# Six-axis robot arm for cleanroom handling

**Who needs it**
- System integrators who build handling cells for display, battery and medical plants. They buy the arm from us through dealers, and install and service it themselves.
- Their loads are too heavy and their machines too far apart for small cleanroom robots.

**Work**
- Payload 150 kg at the tool flange, plus 100 kg of equipment on the arm near the elbow
- Reach 3,100 mm, from the base axis to the wrist centre
- The base serves a full circle with no dead sector
- Speed at least 70°/s on the three main axes, 90°/s on forearm roll and wrist bend, 160°/s on tool roll
- Repeatability ±0.15 mm
- Mechanical end stops on the three main axes for a run past the limit

**Place**
- Cleanroom to ISO 14644-1 class 5, wiped down daily, 10 to 45 °C
- Protection IP65
- Arm at most 1,450 kg
- Fixed base within 1.1 × 1.3 m of floor, sockets included

**Must fit**
- Tools to ISO 9409-1-160-6-M10
- Existing floor plates: eight M24 bolts in four pairs at 45° to the front, 458 mm out from the centre and 56 mm to either side, with a 16 mm locating pin 464 mm out between each pair
- Our separate 400 V cabinet, through one 40-pole motor socket and one 12-pole M23 data socket at the rear

**Service**
- Each axis can be zeroed on site without dismantling the arm

**Business**
- 300 arms a year
- Factory cost at most €35,000 without cabinet

## Design

## What three metres of reach asks of the shoulder

I set the shoulder 350 mm ahead of the base axis, then a 1,250 mm link and a 1,500 mm forearm dropped 55 mm. Stretched, that reaches 350 + 1,250 + √(1,500² + 55²) = 3,101 mm. The flange is 230 mm further on.

The worst static case is link and forearm level. With estimated masses, the moment about the shoulder is 9.81 × (150 × 2.98 payload + 80 × 2.7 wrist + 185 × 1.4 arm + 190 × 0.55 link + 100 × 1.13 equipment) ≈ 11,200 N m. About the base the same masses tilt the arm with some 13.6 kN m, and their inertia is about 3,400 kg m².

## Four choices at those limits

| Question | Chosen | Rejected, and why |
|---|---|---|
| Holding the shoulder | Gas-loaded pulling cylinder | Drive alone: 11,200 N m against 5,100 rated. Coil spring with the same force curve: 33.1 kN ÷ 36 N/mm = 0.9 m of stretch |
| Wrist motors | Behind the elbow, with shafts | In the wrist: 30 kg moved 1.6 m outward adds 470 N m at the shoulder and puts cables through the wrist |
| Base end stop | Trailing stop | Fixed stop: nose and buffers leave about 322° |
| Link material | Aluminium | Iron adds about 250 kg and breaks the mass limit |

## Balancing the shoulder

The cylinder has a 63 mm bore and a 40 mm rod. Its trunnions sit behind the shoulder, 725 mm from its axis, and its rod pin is 195 mm from that axis. With the link upright, all three are in line and the moment is zero. With the link level, the rod is 221 mm out.

Two accumulators hold 1.9 litres of nitrogen at 120 bar. Oil charged to 135 bar rises to 178 bar as 0.41 litre is displaced. On 1,861 mm² that pulls 33 kN, and at a 188 mm lever it gives 6,200 N m. The motor is left with about 5,000 N m. A burst disc opens at 300 bar. I estimate 257 bar after a fast move at 55 °C, still to be tested.

## Six drives from two motor sizes

Cycloidal reducers suit the repeatability, and their own angular-contact bearings carry the joints; only the wrist bend has a ball bearing besides, on its far side. The main unit is rated for 20 kN m of tilt, so the base needs no separate slewing ring. Base and shoulder use the same type of reducer, and all three main axes the same type of 5 kW motor. That serves the cost aim.

| Axis | Need | Available | Speed |
|---|---|---|---|
| Base | 3,400 kg m² to accelerate | 13,300 N m peak: full speed in 0.4 s at best | 86°/s |
| Shoulder | ≈5,000 N m | 24 × 250 × 0.85 = 5,100 N m | 84°/s |
| Elbow | ≈4,000 N m | 4,480 N m | 81°/s |
| Forearm roll | 1,470 N × 0.23 m = 338 N m, plus the head | 800 N m | 100°/s |
| Wrist bend | the same | 800 N m | 110°/s |
| Tool roll | the tool's offset only | 790 N m | 184°/s |

The fastest motor turns at 86 ÷ 6 × 250 = 3,580 rpm, below its 4,000 rpm limit. Rated torque holds only to 2,000 rpm and then falls.

## More than a full turn

A striker under the column pushes an arc-shaped stop, which slides 26° either way on two shoulder screws. The base can therefore turn 370°. Polyurethane buffers stand 2° beyond the software limits. Those of base and shoulder take 650 J, those of the elbow 350 J.

## Three drives through one forearm

The wrist motors stand 160 mm apart and their shafts enter the forearm 55 mm apart, so the outer two have universal joints. Spur pairs of 22 and 33 teeth then bring these two onto the third's axis: a reducer sleeve and a tube round a centre shaft.

Two nested mitre pairs turn tube and centre shaft into the fork's cheeks. Three 50-tooth helical gears along each cheek span the 216 mm to the tilt axis. Bores of 80 mm let the 78 mm mitre gears go in on their bearing cartridges. Moving forearm roll or wrist bend also turns the later axes, which the controller must correct.

## Iron below, aluminium above

At 300 a year, sand patterns are affordable and metal dies for castings this large are hard to repay. Sand casting also gives hollow links without long welds. It asks for draft, 4 mm of stock on the large machined faces, and faces grouped into few set-ups.

| Pieces | Material | Process |
|---|---|---|
| Base, column | Ductile iron | Sand-cast, milled |
| Link, arm housing, fork, head, boxes | Aluminium A356 | Sand-cast, milled |
| Extension, gear housing, wrist flange | Aluminium A356 | Sand-cast, turned |
| Bearing plate | Aluminium 6061-T6 | Turned |
| Skirt | Stainless 304 | Laser-cut, rolled |
| Tool flange, gauge pins | Stainless 304 | Turned |
| Shafts | 42CrMo4 | Turned, hardened, ground |
| Spur and helical gears | 42CrMo4 | Turned, finish-hobbed |
| Bearing cartridges in the wrist | C45 | Turned |
| Yoke, cylinder head | C45 | Sawn from flat bar, bored |
| Balancer covers | ABS | Thermoformed |

Motors, reducers, mitre gears, bearings, universal joints, accumulators, buffers and seals are bought.

## Cables that stop at the arm

The harness enters a rear junction box and lies in a rolling loop round the base's hub, behind the skirt. This keeps the fixed base small. Where the harness leaves the box, a split entry with slit seals closes on its eight cables, and a 1 mm gasket lies under the box on a milled seat. Without them the box would be open to the space under the deck, and miss IP65. Conduit then leads through the column and the hollow link to the arm. No wire enters the wrist. A converter board on the column reads all six resolvers and reports over one data cable. Holders and clamps are split, so the harness goes in with its motor plugs fitted.

## Building and zeroing it

1. Base with trailing stop and reducer, then column and base motor.
2. Link with both its reducers, then the shoulder motor.
3. Balancer, pinned in, covered and charged.
4. Arm housing, elbow shaft and motor.
5. Forearm and wrist, built on the bench and bolted on as one.
6. Drive shafts and wrist motors from behind. Set screws are reached through a covered hand hole.
7. Harness, covers and oil.

Each axis has a sprung pin that sinks into a notch at its zero position. A probe on the pin's cartridge finds it from outside.

## Against the brief

| Target | Verdict |
|---|---|
| 150 kg plus 100 kg | To be tested: the shoulder has only about 2% of rated torque spare on estimated masses, and a tool centred ahead of the flange uses that up, as does gas at 10 °C, which pulls 3% (200 N m) less than at 20 °C. Before release, a larger bore or charge for the balancer must be worked out |
| Reach 3,100 mm | Met: 3,101 mm |
| Full circle | Met: 370° |
| Speeds | Met as top speeds: at least 81, 100 and 184°/s. To be tested at full load and stretch: at 70°/s the shoulder motor runs at 2,917 rpm, where rated torque is down to 5,100 × 2,000 ÷ 2,917 ≈ 3,500 N m, so the 5,000 N m needed there must come from peak torque. The elbow, at 2,800 rpm, likewise has 3,500 of its 4,000 N m. Both motors' mean torque over a work cycle is yet to be worked out |
| ±0.15 mm | To be tested |
| End stops | Missed at full speed and stretch: the motor's rotor, an estimated 0.006 kg m², adds 0.006 × 250² ≈ 375 kg m², and ½ × 3,775 × 1.5² ≈ 4,250 J at the base stand against 650 J in the buffer and 13,300 N m × 0.12 rad ≈ 1,600 J that the drive can brake past the limit. They hold slower runs only. Before release, the stops of all three axes must be made to absorb a full-speed run without the drive, at least 4,250 J at the base, and still leave the full circle. To be worked out: at the 65 kN that a buffer pushes, 4,250 J take at least 65 mm of stroke, or 13.5° at the striker's 277 mm radius, against 25 mm in the buffer; room for that stroke, and the energies at shoulder and elbow, are still to be found |
| Class 5, wipe-down | To be tested; moving conduit is the main doubt |
| 10 to 45 °C | To be tested, with the balancer hot and cold |
| IP65 | Not shown: motors, gear chambers and mated plugs comply, and the junction box has its sealed cable entry and the gasket under it, but its lid's earth screw sits in a dry through thread, and nothing seals the screw holes in the converter box's floor. Both places must be sealed |
| Mass 1,450 kg | Met: 1,285 kg |
| Base 1.1 × 1.3 m | Met: 0.93 × 1.13 m |
| Tool flange, floor plate, cabinet sockets | Met: six M10 on 160 mm; eight 26 mm holes for M24, 458 mm out and 56 mm to either side, with 16 mm bores at 464 mm; a 40-pole motor socket and a 12-pole M23 data socket at the rear |
| Zeroing on site | Met: a gauge on every axis |
| 300 a year | Sand casting, bar and sheet work suit it; capacity for six arms a week must be confirmed with foundry and shop |
| €35,000 | Not costed: the parts list must be priced first. Shared motors and reducers, the balancer and sand castings serve it |

One smaller weakness stays open: a hard run into the rear shoulder stop can dent the balancer's ABS nose, which must be cut back to clear. The rims of spot faces need deburring by hand.

The end stops required before release are not yet in the model: it still has those that hold slower runs only.

design.py (build123d, millimetres) builds the pieces and their assembly, and ends with product, the parts list, where each made piece names the folder of its shop programs. Its other words: bodies: what moves as one, the first standing still; joins: how the copies of a body hold; joints: a tree, each at 0 in the pose drawn; stops: copies that meet at the end of a range; loops: pins that close a linkage; couples: gears, screws, belts and cables; followers: pushed along until they touch; order: each copy with the way it comes from, and how far; show: about six seconds of the product at work; stands: false if it is held, hung or bolted down; mounted: what a wall, door or bench holds; pushed: stays until it is moved on; yearly: how many are made in a year; spec: the ratings, loads, sizes and flows of such a product; drives: what moves each axis; tools: tool points with their payload; harnesses: wires and cables with their ends, holds and runs, cut to length. Part 1 of 5:

FILE: design.py
"""Six-axis cleanroom robot: 150 kg at 3100 mm reach."""

import math
from collections import defaultdict, namedtuple
from contextlib import contextmanager
from functools import cache

from build123d import *


# ---------------------------------------------------------------- Axes and pose
SHOULDER_X, SHOULDER_Z = 350, 750
LINK_LENGTH = 1250
FOREARM_LENGTH, FOREARM_DROP = 1500, 55
HAND_LENGTH = 230
LIMITS = {"A1": (-185, 185), "A2": (-146, 0), "A3": (-119, 155), "A4": (-350, 350), "A5": (-125, 125), "A6": (-350, 350)}
POSE = {"A1": -72, "A2": -115, "A3": 100, "A4": 0, "A5": 0, "A6": 0}
OVERRUN = 2  # degrees from a software limit to its buffer

# ---------------------------------------------------------------- Shop practice
STOCK = 4  # machining allowance on castings
LEAD_IN = 1
EDGE_BREAK = 0.4  # on cut edges that a hand meets; where a chamfer mill or countersink breaks them it isn't drawn
SLIP = 0.04  # comes off a spigot
SPIGOT_PLAY = 0.12  # comes off a large spigot
PILOT_PLAY = 0.08  # F8 round a bought motor's pilot
RUN = 0.06  # play of a running fit
TIGHT = 0.012  # k6 on a shaft
PRESS = 0.04
SEAT_FIT = 0.02  # N7 in a bearing seat
SNUG = 0.004  # K6 or j6 at a bearing ring that stands still and is held both ways
SQUEEZE = 0.12  # of a seal's section
PITCH = {3: 0.5, 4: 0.7, 5: 0.8, 6: 1, 8: 1.25, 10: 1.5, 12: 1.75, 16: 2}
CLEAR = {3: 3.4, 4: 4.5, 5: 5.5, 6: 6.6, 8: 9, 10: 11, 12: 13.5, 16: 17.5}
DRILL_POINT, JIG_DRILL_POINT = 140, 118
Key = namedtuple("Key", "width height length depth room")
SMALL_KEY, BIG_KEY = Key(6, 6, 14, 3.5, 2.6), Key(10, 8, 36, 5, 3.3)  # DIN 6885
CIRCLIP = {20: (19, 1.2, 4, 2.6), 40: (38.8, 1.5, 0, 2.3)}  # DIN 471, and the lugless ring SW 40: groove, thickness, lug, back
BORE_RING, BORE_RING_RIM = (43.2, 1.5, 2.3), 4  # the lugless ring SB 42: groove, thickness, back; its seat runs so far past the bearing
DOWEL, DOWEL_FIT = {6: 20, 10: 32}, 0.03  # ISO 8734: length
END_PLAY = 0.5  # keeps a second face off its floor
BUFFER_D, BUFFER_HEIGHT, BUFFER_STUD = 30, 15, 12
# The main axes meet polyurethane blocks between steel plates. Pressed to half their height they push 65 kN, and take 650 J (A1, A2) or 350 J (A3);
# the drive brakes from the software limit on, and takes the rest of a slower run. A full-speed run at full stretch is too much for both.
STOP_BUFFER, STOP_BUFFER_FOOT, STOP_BUFFER_HEIGHT, ELBOW_BUFFER_HEIGHT = (44, 54), 6, 50, 30
# Each axis is zeroed where the pin of a gauge cartridge on one link sinks deepest into a notch of the next
ZERO = {"A1": 0, "A2": -90, "A3": 90, "A4": 0, "A5": 0, "A6": 0}
GAUGE_THREAD, GAUGE_WALL, GAUGE_REACH, NOTCH_D = 10, 15, 18, 8  # reach: from the cartridge's seat to the notched face
CONDUIT_BORE, CONDUIT_D, LOOP_D = 37, 50, 34
CLAMP_WIDTH, CLAMP_LENGTH, CLAMP_HEIGHT = 96, 36, 64
CLAMP_SCREWS, CLAMP_PLATE = [(0, -37), (0, 37)], 3
WASHER = {6: (6.4, 18, 1.6), 10: (10.5, 20, 2), 16: (17, 30, 3)}  # bore, outside, thickness
TOOTHED_WASHER = (6.4, 11, 0.7)  # bites through the paint under an earth screw, whose thread stays dry
# Cap screws are 12.9 and tie rods 8.8; a screw that goes into aluminium, or bears on it without a washer, is tightened as an 8.8.
# Every other thread gets locking compound, and each bolted face round an oil chamber flange sealant; the oil and these aren't drawn

# A round machined recess or facing, and a pattern of holes. Each goes down from its plane.
Seat = namedtuple("Seat", "name face d depth cored fit over at", defaults=(0, False, STOCK, [(0, 0)]))
Holes = namedtuple("Holes", "name face at d depth kind through pitch", defaults=("drill", False, None))


def polar(radius, angle):
    return radius * math.cos(math.radians(angle)), radius * math.sin(math.radians(angle))


def bolt_circle(d, count, first=None):
    return [polar(d / 2, (180 / count if first is None else first) + 360 * k / count) for k in range(count)]


def corners(x, y, *radius):
    return [(x, y, *radius), (-x, y, *radius), (-x, -y, *radius), (x, -y, *radius)]


def top(height, on=Plane.XY, x=0, y=0):
    """The plane at that height that looks along the frame's z."""
    return Plane(on.from_local_coords((x, y, height)), on.x_dir, on.z_dir)


def under(height, on=Plane.XY, x=0, y=0):
    """The plane at that height that looks against the frame's z."""
    return Plane(on.from_local_coords((x, y, height)), on.x_dir, -on.z_dir)


def radial(radius, angle, height, on=Plane.XY, rise=0):
    """The plane that touches a barrel or cone about the frame's z."""
    return Plane(on.location * Rot(0, 0, angle) * Pos(radius, 0, height) * Rot(0, 90 - rise, 0))


def outline(points, on=Plane.XY):
    """A sketch through (x, y) or (x, y, corner radius)."""
    flat = [p[:2] for p in points]
    clockwise = sum(a[0] * b[1] - a[1] * b[0] for a, b in zip(flat, flat[1:] + flat[:1])) < 0
    with BuildSketch(on) as sketch:
        Polygon(*(flat[::-1] if clockwise else flat), align=None)
        for x, y, radius in (p for p in points if len(p) == 3):
            fillet(sketch.vertices().sort_by_distance((x, y, 0))[0], radius)
    return sketch.sketch


def pad(points, low, high, on=Plane.XY, mode=Mode.ADD):
    extrude(outline(points, top(low, on)), high - low, dir=on.z_dir, mode=mode)


def turn(profile, on=Plane.XY, mode=Mode.ADD, angle=360):
    """Revolves (radius, height) about the frame's z."""
    revolve(outline(profile, Plane(on.origin, on.x_dir, -on.y_dir)), Axis(on.origin, on.z_dir), angle, mode=mode)


def boss(d, low, high, on=Plane.XY, at=((0, 0),), mode=Mode.ADD):
    with BuildSketch(top(low, on)) as sketch:
        with Locations(*at):
            Circle(d / 2)
    extrude(sketch.sketch, high - low, dir=on.z_dir, mode=mode)


def bore(d, low, high, on=Plane.XY, at=((0, 0),)):
    boss(d, low, high, on, at, Mode.SUBTRACT)


def stadium(x0, x1, radius, on):
    with BuildSketch(on) as sketch:
        with Locations(((x0 + x1) / 2, 0)):
            SlotCenterToCenter(x1 - x0, 2 * radius)
    return sketch.sketch


def hexagon(flats, low, high, mode=Mode.ADD):
    with BuildSketch(top(low)) as sketch:
        RegularPolygon(flats / 2, 6, major_radius=False)
    extrude(sketch.sketch, high - low, mode=mode)


def oval(x, y0, y1, z0, z1, fullness=2):
    """A section across x: fullness 2 is an ellipse, 5 nearly square."""
    pull = (8 * 0.5 ** (1 / fullness) - 4) / 3
    a, b = (y1 - y0) / 2, (z1 - z0) / 2
    tips = [Vector(a, 0), Vector(0, b), Vector(-a, 0), Vector(0, -b)]
    rim = Wire([Edge.make_bezier(p, p + q * pull, q + p * pull, q) for p, q in zip(tips, tips[1:] + tips[:1])])
    return top(x, Plane.YZ, y0 + a, z0 + b) * Face(rim)


def drilled(holes):
    """Diameter and full depth of the drill that opens these holes."""
    pitch = holes.pitch or PITCH.get(holes.d)
    if holes.kind == "tap":
        return round(holes.d - pitch + 0.01, 1), holes.depth + (0 if holes.through else 3 * pitch)
    if holes.kind == "ream":
        return round(holes.d) - 0.3, holes.depth + (0 if holes.through else 0.5)
    return holes.d, holes.depth


def machine(*features):
    """Cuts seats and holes out of the part in hand."""
    cutters = []
    for f in features:
        r = f.d / 2
        if isinstance(f, Seat):
            mouth = [(r, -LEAD_IN), (r + LEAD_IN, 0), (r + LEAD_IN, 0.5), (0, 0.5)] if f.fit else [(r, f.over + 0.5), (0, f.over + 0.5)]
            profile = [(0, -f.depth), (r, -f.depth), *mouth]
        else:
            d, depth = drilled(f)
            point = [(0, -depth - d / 2 / math.tan(math.radians((DRILL_POINT if f.kind == "tap" else JIG_DRILL_POINT) / 2))), (d / 2, -depth)]
            step = [] if f.kind == "drill" else [(d / 2, -f.depth), (r, -f.depth)]
            profile = [*([(0, -f.depth - 1), (r, -f.depth - 1)] if f.through else point + step), (r, 1), (0, 1)]
        with BuildPart(mode=Mode.PRIVATE) as cutter:
            turn(profile)
        cutters += [cutter.solid().moved(f.face.location * Pos(*p)) for p in f.at]
    add(cutters, mode=Mode.SUBTRACT)


def ring(outer, inner, low, high, edge=0.5):
    """The profile of a plain ring or disc with its edges broken."""
    a, b = inner / 2, outer / 2
    outside = [(b - edge, low), (b, low + edge), (b, high - edge), (b - edge, high)]
    return outside + ([(a + edge, high), (a, high - edge), (a, low + edge), (a + edge, low)] if inner else [(0, high), (0, low)])


def turned(profile, *features):
    with BuildPart() as piece:
        turn(profile)
        for feature in features:
            machine(feature)
    return piece.part


def oil_port(face, wall):
    return Holes("oil port", face, [(0, 0)], 16, wall, "tap", True, 1.5)


def gauge_seat(face, wall=GAUGE_WALL):
    return Holes("gauge cartridge", face, [(0, 0)], GAUGE_THREAD, wall, "tap", True)


def notch(face):
    return Holes("zeroing notch", face, [(0, 0)], NOTCH_D, 0.6)


def dowel_holes(face, at, d, through=0, tight=False):
    """The piece that keeps the dowels is reamed under size."""
    return Holes("dowels", face, at, d - DOWEL_FIT * tight, through or DOWEL[d] / 2 + 1, "ream", bool(through))


def earth_seat(face, at):
    return Holes("earth screws", face, at, 6, 13, "tap")


def stop_seat(face):
    """The buffer's longer side lies along the face's y."""
    return Holes("stop buffer", face, [(0, 0)], 6, 13, "tap")


def tangent(radius, angle, height, along, on=Plane.XY):
    """The plane that stands so far along the tangent at that angle, and looks back."""
    return Plane(on.location * Rot(0, 0, angle) * Pos(radius, along, height) * Rot(math.copysign(90, along), 0, 0))


def buffer_seat(face):
    return Holes("buffer", face, [(0, 0)], 8, BUFFER_STUD + 2, "tap")


def clamp_seat(face):
    return Holes("conduit clamp", face, CLAMP_SCREWS, 8, 18, "tap")


# ---------------------------------------------------------------- Motors and reducers, as sold
# The reducers are the supplier's special sizes for this robot, each with its main bearings and its seals.
# A reducer's z runs from the carrier's mounting face into the unit. flange: diameter, from, to.
Reducer = namedtuple("Reducer", "carrier case flange length set_back case_screw screw_length case_holes carrier_screw carrier_holes input shaft")
MAIN = Reducer(310, 350, (410, 44, 74), 132, 14, 12, 50, bolt_circle(382, 18), 16,
               [polar(140, crank + k) for crank in (60, 180, 300) for k in (-18, -6, 6, 18)], (50, -30, 131), 32)
ELBOW = Reducer(220, 255, (298, 36, 61), 110, 10, 10, 45, bolt_circle(278, 18), 16, bolt_circle(150, 12), (50, -25, 109), 32)
HOLLOW = Reducer(150, 176, (216, 62, 80), 88, 6, 8, 30, bolt_circle(197, 20), 10, bolt_circle(120, 10), (80, 2, 87), 55)
HAND = Reducer(130, 160, (200, 14, 30), 50, 5, 8, 30, bolt_circle(180, 16), 10, bolt_circle(80, 10), (40, 8, 64), 20)
MOTOR_SEAT_D, MOTOR_SEAT_HEIGHT = 250, 40  # rises from the main reducer's carrier
HAND_PILOT_D, HAND_PILOT_DEPTH, HAND_STAGE = 50, 7, (108, 10)  # the spur stage stands out behind the case
CARRIER_OIL = polar(140, 120)  # an oil way leads through the main reducer's carrier
ELBOW_DOWELS, HOLLOW_DOWELS = bolt_circle(278, 3, 0), bolt_circle(120, 2, 0)
HOLLOW_DOWEL_HOLES = dowel_holes(under(0), HOLLOW_DOWELS, 10)
DOWEL_SLOT = (11, 10)  # a reducer takes its dowels in radial slots: the flanks carry torque, and the spigot centres
RATIO = {"A1": 250, "A2": 250, "A3": 240, "A4": 120, "A5": 104, "A6": 105}

# A motor's z runs from its flange face to its rear.
Motor = namedtuple("Motor", "square flange length pilot screw holes shaft shaft_length rotor")
BIG_MOTOR = Motor(190, 18, 320, 180, 12, bolt_circle(215, 4), 32, 58, 100)
SMALL_MOTOR = Motor(132, 14, 215, 110, 8, bolt_circle(145, 4), 20, 40, 70)

# ---------------------------------------------------------------- Base frame; its front is +x
DECK_Z, DECK_WALL = 92, 22
HUB_Z, HUB_R, WAIST_R = 266, 222, 124
SKIRT_LOW, SKIRT_HIGH, SKIRT_SHEET = (430, 93), (382, 287), 1.5  # outside radius and height
SKIRT_SLOPE = math.degrees(math.atan2(SKIRT_LOW[0] - SKIRT_HIGH[0], SKIRT_HIGH[1] - SKIRT_LOW[1]))
SKIRT_COUNT, SKIRT_ANGLE, SKIRT_SCREW_Z, SKIRT_SCREW_ANGLES = 4, 89.6, 104, (-38.4, -19.2, 19.2, 38.4)
FOOT_ANGLES, FOOT_HEIGHT, FOOT_HALF, FOOT_TOE, FOOT_HEEL = (45, 135, 225, 315), 40, 92, 486, 429
FOOT_POCKET = [(FOOT_HEEL, -FOOT_HALF, 16), (520, -FOOT_HALF - 30), (520, FOOT_HALF + 30), (FOOT_HEEL, FOOT_HALF, 16)]
FLOOR_BOLT, FLOOR_SEAT, FLOOR_SEAT_D = (458, 56), FOOT_HEIGHT - 2, 50  # for an ISO 7089 M24 washer, and a 36 mm socket from above
RIB_ANGLES = (0, 45, 90, 135, 285, 315)
BOX_PAD_X, BOX_PAD_HALF, BOX_ENTRY_Z = -476, 112, 45
STOP_R, STOP_WIDTH, STOP_SWING, STOP_SCREW_ANGLE, STRIKER_R, STRIKER_ANGLE = 230, 46, 26, 31, 277, 8
STOP_SCREW_D, STOP_SCREW_SHOULDER, STOP_SCREW_THREAD, STOP_SCREW_SUNK = 20, 40, (16, 22), 19.4  # ISO 7379
STOP_ANGLE, STOP_LEDGE_R, STOP_LEDGE_ANGLE = 180 + STRIKER_ANGLE, 252, STOP_SCREW_ANGLE + 8
A1_GAUGE_AT, NOTCH_PIN_D, NOTCH_PIN_SEAT = polar(218, 60), 16, 24
SUMP_Z, SUMP_DRAIN = 200, radial(HUB_R, 0, 194)
BASE_PROFILE = [(0, 178), (85, 178), (104, 160), (107, -STOCK), (137, -STOCK), (140, DECK_Z - DECK_WALL), (404, DECK_Z - DECK_WALL), (412, -STOCK),
                (464, -STOCK), (462, 24), (448, DECK_Z - 6), (442, DECK_Z), (428.2, DECK_Z), (415.9, 142), (410, 142), (409, DECK_Z, 12),
                (WAIST_R, DECK_Z, 22), (WAIST_R + 10, 152), (HUB_R, 212), (HUB_R - 1, HUB_Z + STOCK), (MAIN.case / 2 - STOCK, HUB_Z + STOCK),
                (MAIN.case / 2 - STOCK - 2, SUMP_Z), (0, SUMP_Z)]
CABLE_SLOT = [(-300, -190, 30), (-290, -122, 30), (-54, -162, 30), (-64, -230, 30)]


def skirt_face(angle, inset=0):
    radius = SKIRT_LOW[0] - (SKIRT_SCREW_Z - SKIRT_LOW[1]) * math.tan(math.radians(SKIRT_SLOPE))
    return radial(radius, angle, SKIRT_SCREW_Z, rise=SKIRT_SLOPE).offset(-inset)


def on_feet(points):
    return [tuple(Vector(p).rotate(Axis.Z, a))[:2] for a in FOOT_ANGLES for p in points]


BOX_PAD = Plane((BOX_PAD_X, 0, 64), (0, -1, 0), (-1, 0, 0))
JUNCTION_ENTRY = [(0, BOX_ENTRY_Z - BOX_PAD.origin.Z)]
JUNCTION_SCREWS = [(x, y) for x in (-80, 80) for y in (-36, 10)] + [(y, JUNCTION_ENTRY[0][1]) for _, y in CLAMP_SCREWS]
BASE_EARTH = earth_seat(BOX_PAD, [(-64, -14), (64, -14)])
BASE_CLAMP = top(DECK_Z, Plane.XY.rotated((0, 0, 8)), -14, -200)
FLOOR_HOLES = on_feet([(FLOOR_BOLT[0], s * FLOOR_BOLT[1]) for s in (1, -1)])
STOP_SCREWS = [polar(STOP_R, STOP_ANGLE + s * STOP_SCREW_ANGLE) for s in (1, -1)]
BASE_SOLE = [Seat("outer sole", under(0), 990, 0, 800), Seat("inner sole", under(0), 290, 0, 200)]
BASE_TOP = [Seat("hub face", top(HUB_Z), 2 * STOP_LEDGE_R + 10, 0, MAIN.case - 20),
            Seat("reducer bore", top(HUB_Z), MAIN.case, 61, MAIN.case - 14, True),
            Holes("reducer screws", top(HUB_Z), MAIN.case_holes, MAIN.case_screw, 24, "tap"),
            Seat("stop screw seats", top(HUB_Z), STOP_SCREW_D, STOP_SCREW_SUNK, 0, True, 0, STOP_SCREWS),
            Holes("stop screws", top(HUB_Z - STOP_SCREW_SUNK), STOP_SCREWS, STOP_SCREW_THREAD[0], STOP_SCREW_THREAD[1] + 4, "tap"),
            Holes("notch pin", top(HUB_Z), [A1_GAUGE_AT], NOTCH_PIN_D, NOTCH_PIN_SEAT, "ream")]
BASE_SPOT_FACES = Seat("floor bolt seats", top(FOOT_HEIGHT), FLOOR_SEAT_D, FOOT_HEIGHT - FLOOR_SEAT, over=0, at=FLOOR_HOLES)
BASE_DRAINS = Holes("drains", top(DECK_Z), bolt_circle(740, 4, 22), 7, DECK_WALL, through=True)
BASE_FLOOR = [Holes("floor bolts M24", under(0), FLOOR_HOLES, 26, FOOT_HEIGHT, through=True),
              Holes("locating bores", under(0), on_feet([(FLOOR_BOLT[0] + 6, 0)]), 16, FOOT_HEIGHT, "ream", True)]
BASE_OIL = [oil_port(SUMP_DRAIN, 60)]  # drains the well in the sump's floor; the gear is filled from the column
BASE_JIG = [Seat("box seat", BOX_PAD, 270, 0), Holes("junction box", BOX_PAD, JUNCTION_SCREWS, 8, 16, "tap"), BASE_EARTH, Holes("sump well", top(SUMP_Z), [(HUB_R - 66, 0)], 22, 15),
            clamp_seat(BASE_CLAMP)._replace(depth=DECK_WALL, through=True), *BASE_OIL,
            *[Holes("skirt", skirt_face(90 * k + a, SKIRT_SHEET), [(0, 0)], 5, 12, "tap") for k in range(SKIRT_COUNT) for a in SKIRT_SCREW_ANGLES]]


@cache
def base_casting():
    with BuildPart() as casting:
        turn(BASE_PROFILE, Plane.XY.rotated((0, 0, 180)))
        for angle in FOOT_ANGLES:
            foot = Plane.XY.rotated((0, 0, angle))
            pad([(FOOT_HEEL, 6 - FOOT_HALF), (FOOT_TOE, 6 - FOOT_HALF, 12), (FOOT_TOE, FOOT_HALF - 6, 12), (FOOT_HEEL, FOOT_HALF - 6)], -STOCK, FOOT_HEIGHT, foot)
            pad(FOOT_POCKET, FOOT_HEIGHT, DECK_Z + 10, foot, Mode.SUBTRACT)
        turn([(180, HUB_Z - 76), (STOP_LEDGE_R, HUB_Z - 62), (STOP_LEDGE_R, HUB_Z + STOCK), (180, HUB_Z + STOCK)],
             Plane.XY.rotated((0, 0, STOP_ANGLE - STOP_LEDGE_ANGLE)), angle=2 * STOP_LEDGE_ANGLE)  # carries the trailing stop
        boss(NOTCH_PIN_D + 20, HUB_Z - 46, HUB_Z + STOCK, at=[A1_GAUGE_AT])
        boss(46, -104, 0, SUMP_DRAIN)
        bore(MAIN.case - 2 * STOCK - 4.2, SUMP_Z, HUB_Z)
        for angle in RIB_ANGLES:
            pad([(125, -10), (420, -10), (420, 10), (125, 10)], 8, DECK_Z - 10, Plane.XY.rotated((0, 0, angle)))
        pad([(-436, -BOX_PAD_HALF), (BOX_PAD_X - STOCK, -BOX_PAD_HALF, 8), (BOX_PAD_X - STOCK, BOX_PAD_HALF, 8), (-436, BOX_PAD_HALF)], -STOCK, DECK_Z - 2)
        pad([(-380, -98), (BOX_PAD_X + 32, -98, 10), (BOX_PAD_X + 32, 98, 10), (-380, 98)], -10, DECK_Z - DECK_WALL - 2, mode=Mode.SUBTRACT)
        bore(CONDUIT_D + 8, -80, STOCK + 1, BOX_PAD, JUNCTION_ENTRY)
        pad(CABLE_SLOT, DECK_Z - DECK_WALL - 1, DECK_Z + 1, mode=Mode.SUBTRACT)
    return casting.part


def make_base_frame():
    with BuildPart() as base:
        add(base_casting())
        machine(*BASE_SOLE, *BASE_TOP, BASE_SPOT_FACES, BASE_DRAINS, *BASE_FLOOR, *BASE_JIG)
    return base.part


SKIRT_HOLES = [Holes("screws", skirt_face(a), [(0, 0)], 6, SKIRT_SHEET, through=True) for a in SKIRT_SCREW_ANGLES]


def make_skirt():
    dr, dz = polar(SKIRT_SHEET, SKIRT_SLOPE)
    section = [SKIRT_LOW, SKIRT_HIGH, (SKIRT_HIGH[0] - dr, SKIRT_HIGH[1] - dz), (SKIRT_LOW[0] - dr, SKIRT_LOW[1] - dz)]
    with BuildPart() as skirt:
        turn(section, Plane.XY.rotated((0, 0, -SKIRT_ANGLE / 2)), angle=SKIRT_ANGLE)
        machine(*SKIRT_HOLES)
    return skirt.part


STOP_THICK, STOP_NOSE = 20, [(STOP_R, 11), (285, 29.5, 4)]


def make_trailing_stop():
    half = STOP_SWING + STOP_SCREW_ANGLE
    track = CenterArc((0, 0), STOP_R, -half, 2 * half)
    slots = [CenterArc((0, 0), STOP_R, side * STOP_SCREW_ANGLE - STOP_SWING, 2 * STOP_SWING) for side in (1, -1)]
    with BuildPart() as slide:
        with BuildSketch() as sketch:
            SlotArc(track, STOP_WIDTH)
            add(outline([(x, -y, *r) for x, y, *r in STOP_NOSE] + STOP_NOSE[::-1]))
            fillet(sketch.vertices().filter_by(lambda v: abs(v.Y) < STOP_WIDTH and v.X < STOP_R + STOP_WIDTH / 2), 6)
            for slot in slots:
                SlotArc(slot, STOP_SCREW_D + 0.4, mode=Mode.SUBTRACT)
        extrude(amount=STOP_THICK, dir=(0, 0, 1))
    return slide.part


# The striker slips into a boss under the column, and has a buffer on each flat. An axle holder keeps it in and from turning.
STRIKER_FACE, STRIKER_LENGTH, STRIKER_D, STRIKER_FLATS, STRIKER_SEAT, STRIKER_BOSS_D = 318, 70, 44, 30, 44, 80
STRIKER_PROFILE = ring(STRIKER_D - SLIP, 0, -STRIKER_SEAT, STRIKER_LENGTH, 1)
STRIKER_BUFFERS = [stop_seat(Plane((0, s * STRIKER_FLATS / 2, STRIKER_FACE - HUB_Z - STOP_THICK / 2), (1, 0, 0), (0, s, 0))) for s in (1, -1)]
STRIKER_THREAD = STRIKER_BUFFERS[0]._replace(depth=STRIKER_FLATS, through=True)
AXLE_HOLDER, AXLE_HOLDER_SCREWS = (60, 20, 5), [(-18, 0), (18, 0)]  # DIN 15058


def make_striker():
    with BuildPart() as striker:
        turn(STRIKER_PROFILE)
        for s in (1, -1):
            pad(corners(STRIKER_D / 2, STRIKER_FLATS / 2), 0, STRIKER_LENGTH, top(0, y=s * STRIKER_FLATS), Mode.SUBTRACT)
        machine(STRIKER_THREAD)
    return striker.part


# ---------------------------------------------------------------- Rotating column
A1_FACE = HUB_Z + MAIN.flange[2]  # the carrier's face
TUB_R, TUB_LOW, TUB_HIGH, TUB_UNDER, TUB_FLOOR = 385, 293, 405, 345, 375
LINK_FOOT = 37  # the link's face at A2, toward the viewer
A2_FACE = LINK_FOOT - MAIN.flange[2]
CARRIER_WALL, CARRIER_SPIGOT = TUB_FLOOR - A1_FACE, 8
RING_R = 245
A2_PLANE = top(0, Plane.XZ, SHOULDER_X, SHOULDER_Z)
BALANCER_PLANE, BALANCER_SLOPE, TRUNNION_REACH, CRANK = 300, 11, 725, 195
TRUNNION = tuple(Vector(SHOULDER_X, SHOULDER_Z) + Vector(polar(TRUNNION_REACH, 180 + BALANCER_SLOPE)))[:2]
BRACKET_GAP, BRACKET_WALL, PIN_D, PIN_SCREW_R = 132, 28, 25, 21
TRUNNION_BOSS = (56, 17.5)  # diameter and faced height, inside each bracket
BRACKET_OUT, BRACKET_IN = BALANCER_PLANE + BRACKET_GAP + BRACKET_WALL, BALANCER_PLANE - BRACKET_GAP - BRACKET_WALL
APRON_Z = 400
BRACKET = [(-452, APRON_Z), (-406, 692, 24), (-336, 692, 30), (-150, 468), (-150, APRON_Z)]
INNER_BRACKET = [(-396, 370), (-422, 600, 60), (-406, 692, 24), (-336, 692, 30), (-150, 470, 150), (-40, 470), (-40, 370)]  # runs into the collar
BRACKET_ROOT = [(-1, APRON_Z - 4), (40, APRON_Z - 4), (40, APRON_Z + 1), (2, APRON_Z + 3, 30), (-1, 462)]  # blends the outer bracket into the apron
APRON_PADS, APRON_PAD_D = [(-384, -418, 368), (-208, -418, 354)], 76
APRON_TOP = [(-400, -BRACKET_IN), (-452, -BRACKET_OUT), (-150, -BRACKET_OUT), (60, -376), (0, -320), (-290, -BRACKET_IN)]
APRON_FOOT = [(-346, -BRACKET_IN), (-258, -278), (-108, -364), (24, -377), (0, -320), (-290, -BRACKET_IN)]
TUB_PROFILE = [(120, A1_FACE - CARRIER_SPIGOT - STOCK), (166, A1_FACE - CARRIER_SPIGOT - STOCK), (182, TUB_UNDER), (359, TUB_UNDER), (365, TUB_UNDER - 6), (367, TUB_LOW),
               (TUB_R, TUB_LOW), (TUB_R - 3, TUB_HIGH, 9), (365, TUB_HIGH), (363, TUB_FLOOR), (170, TUB_FLOOR), (166, TUB_FLOOR + 3), (120, TUB_FLOOR + 3)]
RING_PROFILE = [(120, A2_FACE + CARRIER_SPIGOT), (190, A2_FACE + CARRIER_SPIGOT), (202, -52, 8), (218, -52, 8), (214, 30), (RING_R, 30, 10), (RING_R, -40, 120),
                (227, -85), (220, -150), (198, -150), (192, A2_FACE - CARRIER_WALL - 13), (182, A2_FACE - CARRIER_WALL - 3), (120, A2_FACE - CARRIER_WALL - 3)]
NECK = [(176, 360), (346, 360), (348, 410, 110), (560, 630), (168, 630)]  # x, z
NECK_ROOM = [(202, TUB_FLOOR, 10), (324, TUB_FLOOR, 10), (326, 424, 80), (440, 545), (202, 545)]
NECK_NEAR, NECK_FAR, NECK_WALL = 24, -104, 26
NECK_PASSAGE = (286, 456)
NECK_WEB = [(100, 370), (210, 370), (210, 600), (170, 600), (140, 486, 80), (100, 460)]  # x, z: joins neck and collar over the neck's width
NECK_BLEND = [(140, -90), (182, -NECK_NEAR - 2, 40), (216, 1 - NECK_NEAR), (216, -NECK_FAR - 1), (150, 2 - NECK_FAR, 60), (90, 140)]  # x, y
NOSE = (296, 56)
NOSE_PROFILE = [(0, 304), (96, 304, 40), (142, 338, 16), (96, 384, 60), (0, 384)]
RISER = (200, -246)  # where the harness comes up through the floor
A2_BUFFER_ANGLES, A2_BUFFER_R, A2_BUFFER_Z = (227, 203), 236, 64  # on the link, at both sides of its lug
A2_STOPS = [tangent(A2_BUFFER_R, angle - limit + side * OVERRUN, A2_BUFFER_Z, side * STOP_BUFFER_HEIGHT / 2, A2_PLANE)
            for angle, limit, side in zip(A2_BUFFER_ANGLES, LIMITS["A2"], (1, -1))]
A2_GAUGE_ANGLE, A2_GAUGE_Z, A2_NOTCH_R = 150, 55, 213
A1_SEAT, A2_SEAT = under(A1_FACE - CARRIER_SPIGOT), top(A2_FACE + CARRIER_SPIGOT, A2_PLANE)


def carrier_seat(face):
    wall = CARRIER_SPIGOT + CARRIER_WALL
    return [Seat("carrier spigot", face, MAIN.carrier, CARRIER_SPIGOT, 236, True),
            Seat("motor seat bore", face.offset(-CARRIER_SPIGOT), MOTOR_SEAT_D + 2, CARRIER_WALL + STOCK, 236, over=0),
            Seat("screw seat", under(-wall, face), 312, 0, MOTOR_SEAT_D + 2),
            Holes("carrier screws", face.offset(-CARRIER_SPIGOT), MAIN.carrier_holes, CLEAR[16], CARRIER_WALL, through=True),
            oil_port(under(-wall, face, *CARRIER_OIL), CARRIER_WALL)]


COLUMN_DATUM = Seat("datum pad", top(SHOULDER_Z + RING_R + 0.5, x=SHOULDER_X, y=12), 124, 0, over=2)
STRIKER_PLANE = under(STRIKER_FACE, Plane.XY.rotated((0, 0, STRIKER_ANGLE)), STRIKER_R)
STRIKER_KEEPER = Holes("axle holder", top(0, STRIKER_PLANE, y=-(STRIKER_FLATS + AXLE_HOLDER[1]) / 2 - 0.1), AXLE_HOLDER_SCREWS, 8, 14, "tap")
COLUMN_A1 = [Seat("boss face", A1_SEAT, 344, 0, 236), *carrier_seat(A1_SEAT), Seat("striker boss", STRIKER_PLANE, STRIKER_BOSS_D + 6, 0, 25),
             Seat("striker seat", STRIKER_PLANE, STRIKER_D, STRIKER_SEAT + 0.3, 25, True, 0)]
COLUMN_A2 = carrier_seat(A2_SEAT)
COLUMN_OIL = [carrier_seat(face)[-1] for face in (A1_SEAT, A2_SEAT)]
TRUNNION_FACES = [top(BRACKET_OUT, Plane.XZ, *TRUNNION), under(BRACKET_IN, Plane.XZ, *TRUNNION)]
TRUNNION_SEATS = [Seat("trunnion boss", under(-BRACKET_WALL - TRUNNION_BOSS[1], f), TRUNNION_BOSS[0] + 4, 0) for f in TRUNNION_FACES]
DRIVER_FRAME = Plane.XY.rotated((0, 0, -14))
DRIVER_SCREWS = [(336, -14), (336, 14)]
CONVERTER_FLOOR = top(TUB_FLOOR, x=-260, y=6)
CONVERTER_SCREWS = [(0, -92), (-56, 60), (56, 60)]
RISER_FACE = Plane((*RISER, TUB_FLOOR), polar(1, -52) + (0,), (0, 0, 1))
COLUMN_CLAMP = Plane((70, 290, TUB_FLOOR), (-1, 0, 0), (0, 0, 1))
COLUMN_TOOLING = [Holes("tooling holes", top(TUB_FLOOR), [polar(300, a) for a in (35, 55, 100, 135, 225, 255, 285, 335)], 7, TUB_FLOOR - TUB_UNDER, through=True),
                  Holes("tooling holes", A2_SEAT, bolt_circle(352, 8), 7, CARRIER_SPIGOT + CARRIER_WALL + 3, through=True),
                  Holes("pilot of the striker seat", STRIKER_PLANE.offset(STOCK), [(0, 0)], 25, STOCK + STRIKER_SEAT + 1)]
COLUMN_GAUGES = [gauge_seat(top(TUB_UNDER + GAUGE_WALL, Plane.XY, *A1_GAUGE_AT)), gauge_seat(radial(A2_NOTCH_R + GAUGE_REACH, A2_GAUGE_ANGLE, A2_GAUGE_Z, A2_PLANE))]
COLUMN_BUFFER_OUT = 2  # keeps the buffer clear of the link's cast shoulder
COLUMN_BUFFER = stop_seat(top(0, A2_STOPS[1], COLUMN_BUFFER_OUT))
COLUMN_EARTH = earth_seat(top(TUB_FLOOR), [(-95, 180), (-95, 205)])
COLUMN_JIG = [*[Holes("trunnion pin", f, [(0, 0)], PIN_D, BRACKET_WALL + TRUNNION_BOSS[1], "ream", True) for f in TRUNNION_FACES],
              *[Holes("pin screw", f, [(PIN_SCREW_R, 0)], 6, 13, "tap") for f in TRUNNION_FACES],
              Holes("fork pocket", top(BRACKET_OUT, Plane.XZ), [(-350, 443), (-208, 443)], 16, BRACKET_WALL, "tap", True),
              Holes("fork pocket", top(BRACKET_OUT, Plane.XZ), [(-317, 462)], 10, BRACKET_WALL, "tap", True),
              STRIKER_KEEPER,
              Holes("cable driver", under(TUB_UNDER, DRIVER_FRAME), DRIVER_SCREWS, 8, 16, "tap"),
              Holes("converter box", CONVERTER_FLOOR, CONVERTER_SCREWS, 8, 16, "tap"),
              clamp_seat(RISER_FACE), clamp_seat(COLUMN_CLAMP), *COLUMN_GAUGES, COLUMN_BUFFER, COLUMN_EARTH]


@cache
def column_casting():
    with BuildPart() as outriggers:  # the apron under the counterbalancer, and the nose
        apron = loft([outline(APRON_FOOT, top(TUB_LOW + 6)), outline(APRON_TOP, top(APRON_Z))], ruled=True)
        with BuildPart(mode=Mode.SUBTRACT):  # hollowed to a tray
            add(apron.moved(Pos(0, 0, 32)))
            pad([(-480, -BRACKET_IN - 34), (-480, 34 - BRACKET_OUT), (-160, 34 - BRACKET_OUT), (-40, -376), (-40, -BRACKET_IN - 34)], TUB_LOW, APRON_Z + 5, mode=Mode.INTERSECT)
            bore(2 * TUB_R + 6, TUB_LOW, APRON_Z + 5)
        turn(NOSE_PROFILE, top(0, x=NOSE[0], y=NOSE[1]))
        bore(2 * 372, TUB_LOW, TUB_HIGH)
    with BuildPart() as collar:  # round the foot of the A1 motor
        turn([(0, TUB_FLOOR - 5), (174, TUB_FLOOR - 5), (172, 570), (0, 570)])
        pad(NECK_BLEND, TUB_FLOOR - 5, 570)
        split(bisect_by=Plane((0, 0, 468), z_dir=(-0.3, 0.32, 1)), keep=Keep.BOTTOM)
    with BuildPart() as neck:
        pad(NECK, NECK_FAR, NECK_NEAR, Plane.XZ)
        fillet(neck.edges().filter_by(Plane.XZ).filter_by(Axis.X, reverse=True).filter_by(lambda e: e.center().X > NECK_PASSAGE[0]), 30)
        pad(NECK_WEB, NECK_FAR, NECK_NEAR, Plane.XZ)
        add(collar.part)
        pad(INNER_BRACKET, BRACKET_IN, BRACKET_IN + BRACKET_WALL, Plane.XZ)
        turn([(0, TUB_UNDER), (158, TUB_UNDER), (160, 640), (0, 640)], mode=Mode.SUBTRACT)
        pad(NECK_ROOM, NECK_FAR + NECK_WALL, NECK_NEAR - NECK_WALL, Plane.XZ, Mode.SUBTRACT)
        bore(2 * 220, -200, 100, A2_PLANE)
        bore(CONDUIT_D + 22, -200, 100, Plane.XZ, [NECK_PASSAGE])
    with BuildPart() as casting:
        turn(TUB_PROFILE)
        add([outriggers.part, neck.part])
        turn(RING_PROFILE, A2_PLANE)
        pad(BRACKET, BRACKET_OUT - BRACKET_WALL, BRACKET_OUT, Plane.XZ)
        pad(BRACKET_ROOT, -400, BRACKET[-1][0], top(0, Plane.YZ, BRACKET_WALL - BRACKET_OUT))
        for x, y, z in APRON_PADS:
            boss(APRON_PAD_D, z, APRON_Z - 2, at=[(x, y)])
        for face in TRUNNION_FACES:
            boss(TRUNNION_BOSS[0], -BRACKET_WALL - TRUNNION_BOSS[1] - STOCK, -1, face)
        pad(corners(28, 18, 12), -GAUGE_WALL, 0, top(0, COLUMN_GAUGES[1].face, 12))
        bore(36, 0, GAUGE_WALL + 1, COLUMN_GAUGES[0].face)
        boss(STRIKER_BOSS_D, STRIKER_FACE - TUB_UNDER - 1, STOCK, STRIKER_PLANE)
        along = (Vector(APRON_TOP[3]) - Vector(APRON_TOP[2])).normalized()
        pad([(0, APRON_Z), (0, 468), (90, 414, 200), (190, APRON_Z + 1), (190, APRON_Z)], -24, 0, Plane(APRON_TOP[2] + (0,), along, along.cross(Vector(0, 0, 1))))
        for face in A2_STOPS:
            foot = [A2_PLANE.to_local_coords(face.from_local_coords((x, 0, z))) for x, z in ((-21, 0), (22, 0), (18, -20), (-14, -80), (-34, -80), (-24, -40))]
            pad([(p.X, p.Y) for p in foot], 15, A2_BUFFER_Z + STOP_BUFFER[1] / 2 - 1, A2_PLANE)
        pad(corners(90, 48, 10), -18, 0, under(-TUB_R - 1, Plane.XZ, y=346))  # two datum pads, on which it lies to be machined
        pad(corners(52, 32, 10), -20, COLUMN_DATUM.over, COLUMN_DATUM.face)
        bore(CONDUIT_D + 6, TUB_UNDER - 1, TUB_FLOOR + 1, at=[RISER])
    return casting.part


def make_column():
    with BuildPart() as column:
        add(column_casting())
        machine(*COLUMN_TOOLING, COLUMN_DATUM, *COLUMN_A1, *COLUMN_A2, *TRUNNION_SEATS, *COLUMN_JIG)
    return column.part


# ---------------------------------------------------------------- Link arm; x from A2 to A3, z toward the viewer
LINK_SIDE, LINK_WALL, LINK_EDGE = 428, 20, 60
LINK_HEAD = 185  # its face at A3
SHOULDER_R, ELBOW_R = 212, 152
LINK_FLANK = [(100, 180), (625, 131), (1200, 121)]  # three points of the arc along each side
LINK_FAR = 197
LINK_GUSSET = [(88, 0, 208, 208), (232, 150, 330, 150)]  # ellipses that lead the shoulder into the shank: height, centre, half length, half width
ELBOW_PLANE = top(0, x=LINK_LENGTH)
CRANK_PIN = polar(CRANK, 90 + BALANCER_SLOPE)
LUG_R, LUG_FAR, CLEVIS_GAP = 54, 204, 72  # the rod eye finds its own place on the pin, clear of both cast cheeks
LUG_POCKET = [(-8, 146, 8), (36, 146, 8), (124, 182, 5), (-8, 226, 8)]  # cored in both cheeks
SHOULDER_SLANT = [(0, 450), (-230, 140), (-300, 150), (-300, 450)]  # x, z
ELBOW_SLANT = [(1076, 436), (1420, 292), (1420, 450), (1076, 450)]
SHOULDER_FLOOR, ELBOW_FLOOR = (100, 124), (238, 258)
LINK_WINDOW, WINDOW_BEAD = (370, 420, 52), (26, 22)  # over the conduit clamp: from, to, radius; width and height of the bead round it
ELBOW_BOSS, A3_GAUGE_R, A3_GAUGE_Z = (110, 8), 178, 204
LINK_CLAMP = top(300, x=400)  # from here up the conduit is free to twist and sway with A3
COVER_SCREWS = [(x, y) for x in (502, 652) for y in (-74, 74)]
BAR_PLACES, BAR_SCREWS = (165, 1045), [(0, -15), (0, 15)]
BAR_HOLES = [(x, y) for x in BAR_PLACES for _, y in BAR_SCREWS]
A2_LUG_FACES = [tangent(A2_BUFFER_R, angle, A2_BUFFER_Z, -side * STOP_BUFFER_HEIGHT / 2) for angle, side in zip(A2_BUFFER_ANGLES, (1, -1))]
LINK_BUFFER = stop_seat(A2_LUG_FACES[0])
LINK_GAUGE = gauge_seat(top(A3_GAUGE_Z, ELBOW_PLANE, A3_GAUGE_R))
LINK_EARTH = earth_seat(top(-70, LINK_CLAMP, -36), [(0, -32), (0, 32)])
LINK_OIL = [oil_port(top(floor[1], x=x, y=y), floor[1] - floor[0])
            for floor, x, y in ((SHOULDER_FLOOR, -130, -44), (SHOULDER_FLOOR, -90, 104), (ELBOW_FLOOR, LINK_LENGTH + 90, 0), (ELBOW_FLOOR, LINK_LENGTH - 56, -70))]
LINK_A2 = [Seat("shoulder face", under(LINK_FOOT), 2 * SHOULDER_R + 6, 0, MAIN.case - 20),
           Seat("A2 reducer bore", under(LINK_FOOT), MAIN.case, 60, MAIN.case - 14, True),
           Holes("A2 screws", under(LINK_FOOT), MAIN.case_holes, MAIN.case_screw, 24, "tap")]
LINK_A3 = [Seat("elbow face", under(LINK_HEAD, ELBOW_PLANE), 2 * ELBOW_R + 6, 0, ELBOW.case - 20),
           Seat("A3 reducer bore", under(LINK_HEAD, ELBOW_PLANE), ELBOW.case, 50, ELBOW.case - 14, True),
           Holes("A3 screws", under(LINK_HEAD, ELBOW_PLANE), ELBOW.case_holes, ELBOW.case_screw, 23, "tap"), dowel_holes(under(LINK_HEAD, ELBOW_PLANE), ELBOW_DOWELS, 10, tight=True)]
LINK_OUTSIDE = [Holes("cover screws", top(LINK_SIDE), COVER_SCREWS + BAR_HOLES, 8, LINK_WALL + 6, "tap", True),
                Holes("pin screw", top(LINK_SIDE, x=CRANK_PIN[0], y=CRANK_PIN[1]), [(PIN_SCREW_R, 0)], 6, 13, "tap")]
LINK_JIG = [Holes("rod pin", top(LINK_SIDE), [CRANK_PIN], PIN_D, LINK_SIDE - LUG_FAR - 14, "ream"), clamp_seat(LINK_CLAMP), LINK_BUFFER, *LINK_OIL,
            LINK_GAUGE, LINK_EARTH, notch(radial(A2_NOTCH_R, A2_GAUGE_ANGLE + ZERO["A2"], A2_GAUGE_Z))]


def link_body(wall):
    """The shank and its gusset, shrunk by the wall."""
    with BuildPart(mode=Mode.PRIVATE) as body:
        with BuildSketch(top(LINK_FAR + wall)) as side:
            with BuildLine():
                for s in (1, -1):
                    ThreePointArc(*[(x, s * (y - wall)) for x, y in LINK_FLANK])
                for x, y in LINK_FLANK[::2]:
                    Line((x, wall - y), (x, y - wall))
            make_face()
            Circle(SHOULDER_R - wall)
            with Locations(Pos(LINK_LENGTH, 0) * Rot(0, 0, 180)):
                Circle(ELBOW_R - wall)
            fillet(side.vertices().filter_by(lambda v: abs(v.Y) > 50), 220 + wall)
        extrude(amount=LINK_SIDE + (-wall or STOCK) - LINK_FAR - wall)
        fillet(body.edges().group_by(Axis.Z)[-1], LINK_EDGE - wall)
        fillet(body.edges().group_by(Axis.Z)[0], 28 - wall)
        gusset = [top(z + 1.8 * wall * (z < LINK_FAR), x=x) * Face(Wire(Edge.make_ellipse(a - wall + 0.1, b - wall))) for z, x, a, b in LINK_GUSSET]
        loft(gusset, ruled=True)
    return body.part


@cache
def link_casting():
    with BuildPart() as room:  # the hollow and the two bowls, above the floors of the oil chambers
        add(link_body(LINK_WALL))
        bore(2 * ELBOW_R - 4, 0, ELBOW_FLOOR[1], ELBOW_PLANE)
        boss(2 * (SHOULDER_R - LINK_WALL) + 1, SHOULDER_FLOOR[1], 260)
        boss(2 * (ELBOW_R - LINK_WALL) + 1, ELBOW_FLOOR[1], 450, ELBOW_PLANE)
        boss(380, 345, 450, at=[(-150, -36)])
        pad([(1094, -76, 30), (1230, -112), (1230, 112), (1094, 76, 30)], 360, 450)
        x0, x1, radius = LINK_WINDOW
        loft([stadium(x0, x1, radius + WINDOW_BEAD[0] + grow, top(LINK_SIDE - LINK_WALL + z)) for grow, z in ((0, -WINDOW_BEAD[1]), (14, 1))], ruled=True, mode=Mode.SUBTRACT)
    with BuildPart() as casting:
        add(link_body(0))
        for frame, radius, face, floor, spigot in ((Plane.XY, SHOULDER_R, LINK_FOOT, SHOULDER_FLOOR[0], MAIN.case), (ELBOW_PLANE, ELBOW_R, LINK_HEAD, ELBOW_FLOOR[0], ELBOW.case)):
            turn([(0, face - STOCK), (radius + 1, face - STOCK), (radius - 0.6, 260), (0, 260)], frame)
            turn([(0, face - 9), (spigot / 2 - STOCK, face - 9), (spigot / 2 - STOCK - 2, floor), (0, floor)], frame, Mode.SUBTRACT)
        add(room.part, mode=Mode.SUBTRACT)
        for slant in (SHOULDER_SLANT, ELBOW_SLANT):
            pad(slant, -300, 300, Plane.XZ, Mode.SUBTRACT)
        pad([(-30, 60), (-30, 260), (-260, 260), (-260, 60)], BALANCER_PLANE - CLEVIS_GAP / 2, 450, mode=Mode.SUBTRACT)  # the rod's way
        with BuildSketch() as lug:
            with Locations(CRANK_PIN):
                Circle(LUG_R)
            add(outline([(CRANK_PIN[0] + 16, CRANK_PIN[1] + 51.5), (130, 196, 300), (284, 142), (284, 112), (60, 70), (CRANK_PIN[0] - 34, CRANK_PIN[1] - 41.5)]))
        with BuildPart() as cheeks:
            extrude(lug.sketch.moved(Pos(0, 0, LUG_FAR)), LINK_SIDE + STOCK - 1 - LUG_FAR)
            pad([(-60, 128), (40, 128), (130, 166), (310, 143), (310, 0), (-60, 0)], 0, LINK_SIDE - LINK_WALL + 3, mode=Mode.SUBTRACT)
        pad([(-120, 128), (-4, 128, 30), (44, 180, 40), (240, 250), (-120, 300)], BALANCER_PLANE - CLEVIS_GAP / 2, BALANCER_PLANE + CLEVIS_GAP / 2, mode=Mode.SUBTRACT)
        pad(LUG_POCKET, LUG_FAR + LINK_WALL, LINK_SIDE - 36, mode=Mode.SUBTRACT)
        bore(PIN_D - 6, LUG_FAR + LINK_WALL, 450, at=[CRANK_PIN])
        lug = [face.from_local_coords((x, 0, 0)) for face, way in zip(A2_LUG_FACES, (1, -1)) for x in (-36, STOP_BUFFER[0] / 2)[::way]]
        pad([(p.X, p.Y) for p in lug], LINK_FOOT + 1, A2_BUFFER_Z + STOP_BUFFER[1] / 2)
        pad([(ELBOW_R - 16, -50), (A3_GAUGE_R + 22, -14, 12), (A3_GAUGE_R + 22, 14, 12), (ELBOW_R - 16, 50)], A3_GAUGE_Z - GAUGE_WALL, A3_GAUGE_Z, ELBOW_PLANE)
        turn(ring(ELBOW_BOSS[0], 0, ELBOW_FLOOR[1] - ELBOW_BOSS[1], ELBOW_FLOOR[1] + ELBOW_BOSS[1], 5), ELBOW_PLANE)
        extrude(stadium(*LINK_WINDOW, top(LINK_SIDE - 50)), 60, mode=Mode.SUBTRACT)
        pad(corners(16, 50, 10), -100, 0, LINK_CLAMP)
        pad(corners(26, 44, 10), LINK_FAR + 10 - LINK_EARTH.face.origin.Z, 0, top(0, LINK_EARTH.face, 12))
    return casting.part


def make_link_arm():
    with BuildPart() as link:
        add(link_casting())
        split(bisect_by=top(LINK_SIDE), keep=Keep.BOTTOM)
        machine(*LINK_A2, *LINK_A3, *LINK_OUTSIDE, *LINK_JIG)
    return link.part


COVER_SHEET = 2
COVER_EDGE = [(140, 136), (625, 91), (1068, 82)]  # three points of the arc along each side
BAR_SIZE = (40, 132, 6)


def make_link_cover():
    with BuildPart() as cover:
        with BuildSketch():
            with BuildLine():
                for side in (1, -1):
                    ThreePointArc(*[(x, side * y) for x, y in COVER_EDGE])
                for x, y in COVER_EDGE[::2]:
                    Line((x, -y), (x, y))
            make_face()
        extrude(amount=COVER_SHEET)
        bore(CLEAR[8], 0, COVER_SHEET, at=COVER_SCREWS + BAR_HOLES)
    return cover.part


def make_cover_bar():
    with BuildPart() as bar:
        pad(corners(BAR_SIZE[0] / 2, BAR_SIZE[1] / 2, 8), 0, BAR_SIZE[2])
        bore(CLEAR[8], 0, BAR_SIZE[2], at=BAR_SCREWS)
    return bar.part


# ---------------------------------------------------------------- Arm housing; origin on A3, x forward, y up, z toward the viewer
ARM_REAR, ARM_NOSE, ARM_WALL, MOTOR_WALL = -155, 560, 14, 24
FORE_AXIS = top(0, Plane.YZ, x=-FOREARM_DROP)  # z along A4, x up
MOTOR_PITCH, SHAFT_PITCH = 160, 55
MOTOR_PLACES = [(MOTOR_PITCH, 0), (-MOTOR_PITCH, 0), (0, 0)]  # A4, A5, A6
SHAFT_PLACES = [(SHAFT_PITCH, 0), (-SHAFT_PITCH, 0), (0, 0)]
A3_FACE = LINK_HEAD - ELBOW.flange[2]
A3_WALL, A3_MOTOR_FACE = 28, -135
JOINT_R, JOINT_HOLES, JOINT_DOWEL, JOINT_SPIGOT = 128, bolt_circle(240, 20), [(120, 0)], 204
PLATE_THICK = 16

ARM_ROWS = [(ARM_REAR - STOCK, -300, 198, 106, 5), (-60, -296, 190, 118, 4.6), (40, -278, 168, 122, 4), (140, -236, 134, 122, 3.3),
            (240, -198, 102, 121, 2.6), (340, -181, 80, 120, 2.2), (440, -175, 68, 119, 2), (540, -173, 63, 118, 2)]  # x, bottom, top, half width, fullness
FAIRING_ROWS = [(20, -146, 146, -40, 143, 3.4), (160, -158, 104, -30, 139, 2.8), (300, -140, 44, -20, 129, 2.3), (440, -96, -14, 0, 114, 2)]
LINK_WAIST = 121  # half the link's width where it meets the A3 buffers
A3_STOPS = [(180 + LIMITS["A3"][1] + OVERRUN, 1), (180 + LIMITS["A3"][0] - OVERRUN, -1)]  # the link's direction, and its side
A3_LUG_ANGLE = (A3_STOPS[0][0] + A3_STOPS[1][0]) / 2 - 180
A3_LUG_R, A3_LUG_TOP, A3_BUFFER_X, A3_BUFFER_Z, A3_BUFFER_ROOM = 272, 312, 204, 240, STOP_BUFFER[1] / 2 + 4
A3_LUG = [(214, 20), (A3_LUG_R, 20), (296, 100), (285, 210), (A3_LUG_R, 262), (A3_LUG_R, A3_LUG_TOP), (214, A3_LUG_TOP)]  # radius, height: deepest at its root
A3_LUG_WALLS = {140: (20, 14), 240: (28, 20), 340: (26, 26), 440: (18, 22)}  # at x, the walls of top and near side, which swell inward under the stop lug
A3_LUG_FACES = [tangent(A3_BUFFER_X, way, A3_BUFFER_Z, side * (LINK_WAIST + ELBOW_BUFFER_HEIGHT / 2)) for way, side in A3_STOPS]
A3_NOTCH = notch(top(A3_GAUGE_Z - GAUGE_REACH, Plane.XY, *polar(A3_GAUGE_R, ZERO["A3"])))
A3_NOTCH_RIB = [(140, 40), (172, 40), (A3_GAUGE_R + 14, 130, 60), (A3_GAUGE_R + 14, A3_NOTCH.face.origin.Z), (A3_GAUGE_R - 14, A3_NOTCH.face.origin.Z), (160, 136, 6), (140, 136)]  # y, z
# A hand hole on the far side, through which the drive shafts are set on the wrist's shafts
HAND_HOLE_FACE, HAND_HOLE, HAND_HOLE_RIM, HAND_HOLE_SHEET = under(-130, x=442, y=-FOREARM_DROP), (-24, 24, 46), 20, 6
HAND_HOLE_SCREWS = [*corners(HAND_HOLE[1] + 14, 54), (-80, 0), (80, 0)]
ARM_TOOLING = Holes("tooling holes", top(24, Plane.YZ), [(148, -122), (-170, -123), (178, 150)], 7, 48, through=True)
ARM_CLAMPS = [radial(A3_LUG_R, A3_LUG_ANGLE, 288), Plane((0, 148, A3_MOTOR_FACE), (-1, 0, 0), (0, 0, -1))]
ARM_BUFFERS = [stop_seat(f.offset(-ELBOW_BUFFER_HEIGHT / 2)) for f in A3_LUG_FACES]
ARM_EARTH = earth_seat(under(A3_MOTOR_FACE + 20), [(-110, -120)])
ARM_A3 = [Seat("shroud", top(A3_FACE + 22), ELBOW.case + 7, 14, 96, over=0),
          Seat("carrier spigot", top(A3_FACE + 8), ELBOW.carrier, 8, 96, True),
          Seat("shaft way", top(A3_FACE), 110, A3_WALL + STOCK, 96, over=0),
          Seat("screw seat", under(A3_FACE - A3_WALL), 184, 0, 110, over=3),
          Holes("carrier screws", top(A3_FACE), ELBOW.carrier_holes, CLEAR[16], A3_WALL, through=True)]
ARM_FAR = [Seat("motor face", under(A3_MOTOR_FACE, y=40), 360, 0),
           Seat("motor pilot", under(A3_MOTOR_FACE), BIG_MOTOR.pilot + PILOT_PLAY, 42, BIG_MOTOR.pilot - 12, True),
           Holes("motor screws", under(A3_MOTOR_FACE), BIG_MOTOR.holes, BIG_MOTOR.screw, 25, "tap"),
           Holes("conduit clamp", under(A3_MOTOR_FACE, y=ARM_CLAMPS[1].origin.Y), CLAMP_SCREWS, 8, 18, "tap"),
           Seat("hand hole", HAND_HOLE_FACE, 186, 0, 80), Holes("hand hole cover", HAND_HOLE_FACE, HAND_HOLE_SCREWS, 6, 12, "tap")]
ARM_BACK = [Seat("motor plate", under(ARM_REAR, FORE_AXIS), 290, 0, at=MOTOR_PLACES),
            Seat("motor pilots", under(ARM_REAR, FORE_AXIS), SMALL_MOTOR.pilot + PILOT_PLAY, MOTOR_WALL + 1, SMALL_MOTOR.pilot - 12, True, at=MOTOR_PLACES),
            Holes("motor screws", under(ARM_REAR, FORE_AXIS), [(x + u, v) for x, _ in MOTOR_PLACES for u, v in SMALL_MOTOR.holes], SMALL_MOTOR.screw, MOTOR_WALL, "tap", True)]
ARM_FRONT = [Seat("joint face", top(ARM_NOSE, FORE_AXIS), 2 * JOINT_R + 6, 0, 180),
             Seat("plate seat", top(ARM_NOSE, FORE_AXIS), JOINT_SPIGOT, PLATE_THICK / 2 + END_PLAY, 184, True),
             Holes("extension screws", top(ARM_NOSE, FORE_AXIS), JOINT_HOLES, 8, 21, "tap"), dowel_holes(top(ARM_NOSE, FORE_AXIS), JOINT_DOWEL, 6, tight=True)]
ARM_JIG = [clamp_seat(ARM_CLAMPS[0]), *ARM_BUFFERS, A3_NOTCH, ARM_EARTH,
           Holes("extra load", Plane((-118, 222, 0), (1, 0, 0), (0, 1, 0)), [(0, -50), (0, 50)], 12, 20, "tap")]


@cache
def arm_casting():
    with BuildPart() as room:
        loft([oval(x, low + ARM_WALL, high - roof, ARM_WALL - half, half - side, full)
              for x, low, high, half, full in ARM_ROWS for roof, side in [A3_LUG_WALLS.get(x, (ARM_WALL, ARM_WALL))]])
        pad(corners(400, 400), ARM_REAR + MOTOR_WALL, ARM_NOSE - 40, Plane.YZ, Mode.INTERSECT)
        bore(240, A3_FACE - A3_WALL - 3, 200)
        pad(corners(97, 97, 20), -200, A3_MOTOR_FACE + 38, mode=Mode.SUBTRACT)
    with BuildPart() as casting:
        loft([oval(x, low, high, -half, half, full) for x, low, high, half, full in ARM_ROWS])
        loft([oval(*row) for row in FAIRING_ROWS])
        turn([(0, 60), (153, 60), (150, A3_FACE + 22, 8), (0, A3_FACE + 22)])
        turn([(0, ARM_NOSE - 60), (114, ARM_NOSE - 60), (JOINT_R, ARM_NOSE - 32, 10), (JOINT_R, ARM_NOSE + STOCK), (0, ARM_NOSE + STOCK)], FORE_AXIS)
        pad([(-102, -102, 24), (102, -102, 24), (102, 102, 24), (24, 102, 10), (22, 198, 12), (-22, 198, 12), (-24, 102, 10), (-102, 102, 24)], A3_MOTOR_FACE - STOCK, -50)
        pad([(-150, 180), (-138, 222, 6), (-98, 222, 6), (-70, 180)], -72, 72)  # takes the extra arm load
        with BuildPart():  # the stop lug: what the link leaves free at both ends of its swing
            pad(A3_LUG, -50, 80, Plane(Rot(0, 0, A3_LUG_ANGLE) * Plane.XZ.location))
            for face, seat in zip(A3_LUG_FACES, ARM_BUFFERS):
                split(bisect_by=face, keep=Keep.BOTTOM)
                pad(corners(80, A3_BUFFER_ROOM), 0, ELBOW_BUFFER_HEIGHT, seat.face, Mode.SUBTRACT)
            bore(2 * 238, -A3_BUFFER_ROOM, A3_BUFFER_ROOM, top(A3_BUFFER_Z))
        pad(A3_NOTCH_RIB, -15, 15, Plane.YZ)
        pad([(-30, 30), (-12, -11, 6), (12, -11, 6), (30, 30)], -15, 15, top(0, Plane.YZ, *ARM_TOOLING.at[1]))
        boss(24, -30, 0, ARM_EARTH.face, ARM_EARTH.at)
        extrude(stadium(*HAND_HOLE[:2], HAND_HOLE[2] + HAND_HOLE_RIM, top(STOCK, HAND_HOLE_FACE)), -50)
        add(room.part, mode=Mode.SUBTRACT)
        turn([(0, 80), (50, 80), (51, A3_FACE + STOCK), (104, A3_FACE + STOCK), (124, A3_FACE + 23), (0, A3_FACE + 23)], mode=Mode.SUBTRACT)
        bore(BIG_MOTOR.pilot - 2 * STOCK, A3_MOTOR_FACE - 10, -80)
        bore(SMALL_MOTOR.pilot - 2 * STOCK, ARM_REAR - 10, ARM_REAR + 40, FORE_AXIS, MOTOR_PLACES)
        bore(188, ARM_NOSE - 50, ARM_NOSE + 10, FORE_AXIS)
        extrude(stadium(*HAND_HOLE, top(STOCK, HAND_HOLE_FACE)), -60, mode=Mode.SUBTRACT)
    return casting.part


def make_arm_housing():
    with BuildPart() as arm:
        add(arm_casting())
        machine(*ARM_A3, *ARM_FAR, *ARM_BACK, *ARM_FRONT, *ARM_JIG, ARM_TOOLING)
    return arm.part


def hand_hole_blank(thickness):
    extrude(stadium(*HAND_HOLE[:2], HAND_HOLE[2] + HAND_HOLE_RIM, Plane.XY), thickness)
    bore(CLEAR[6], 0, thickness, at=HAND_HOLE_SCREWS)
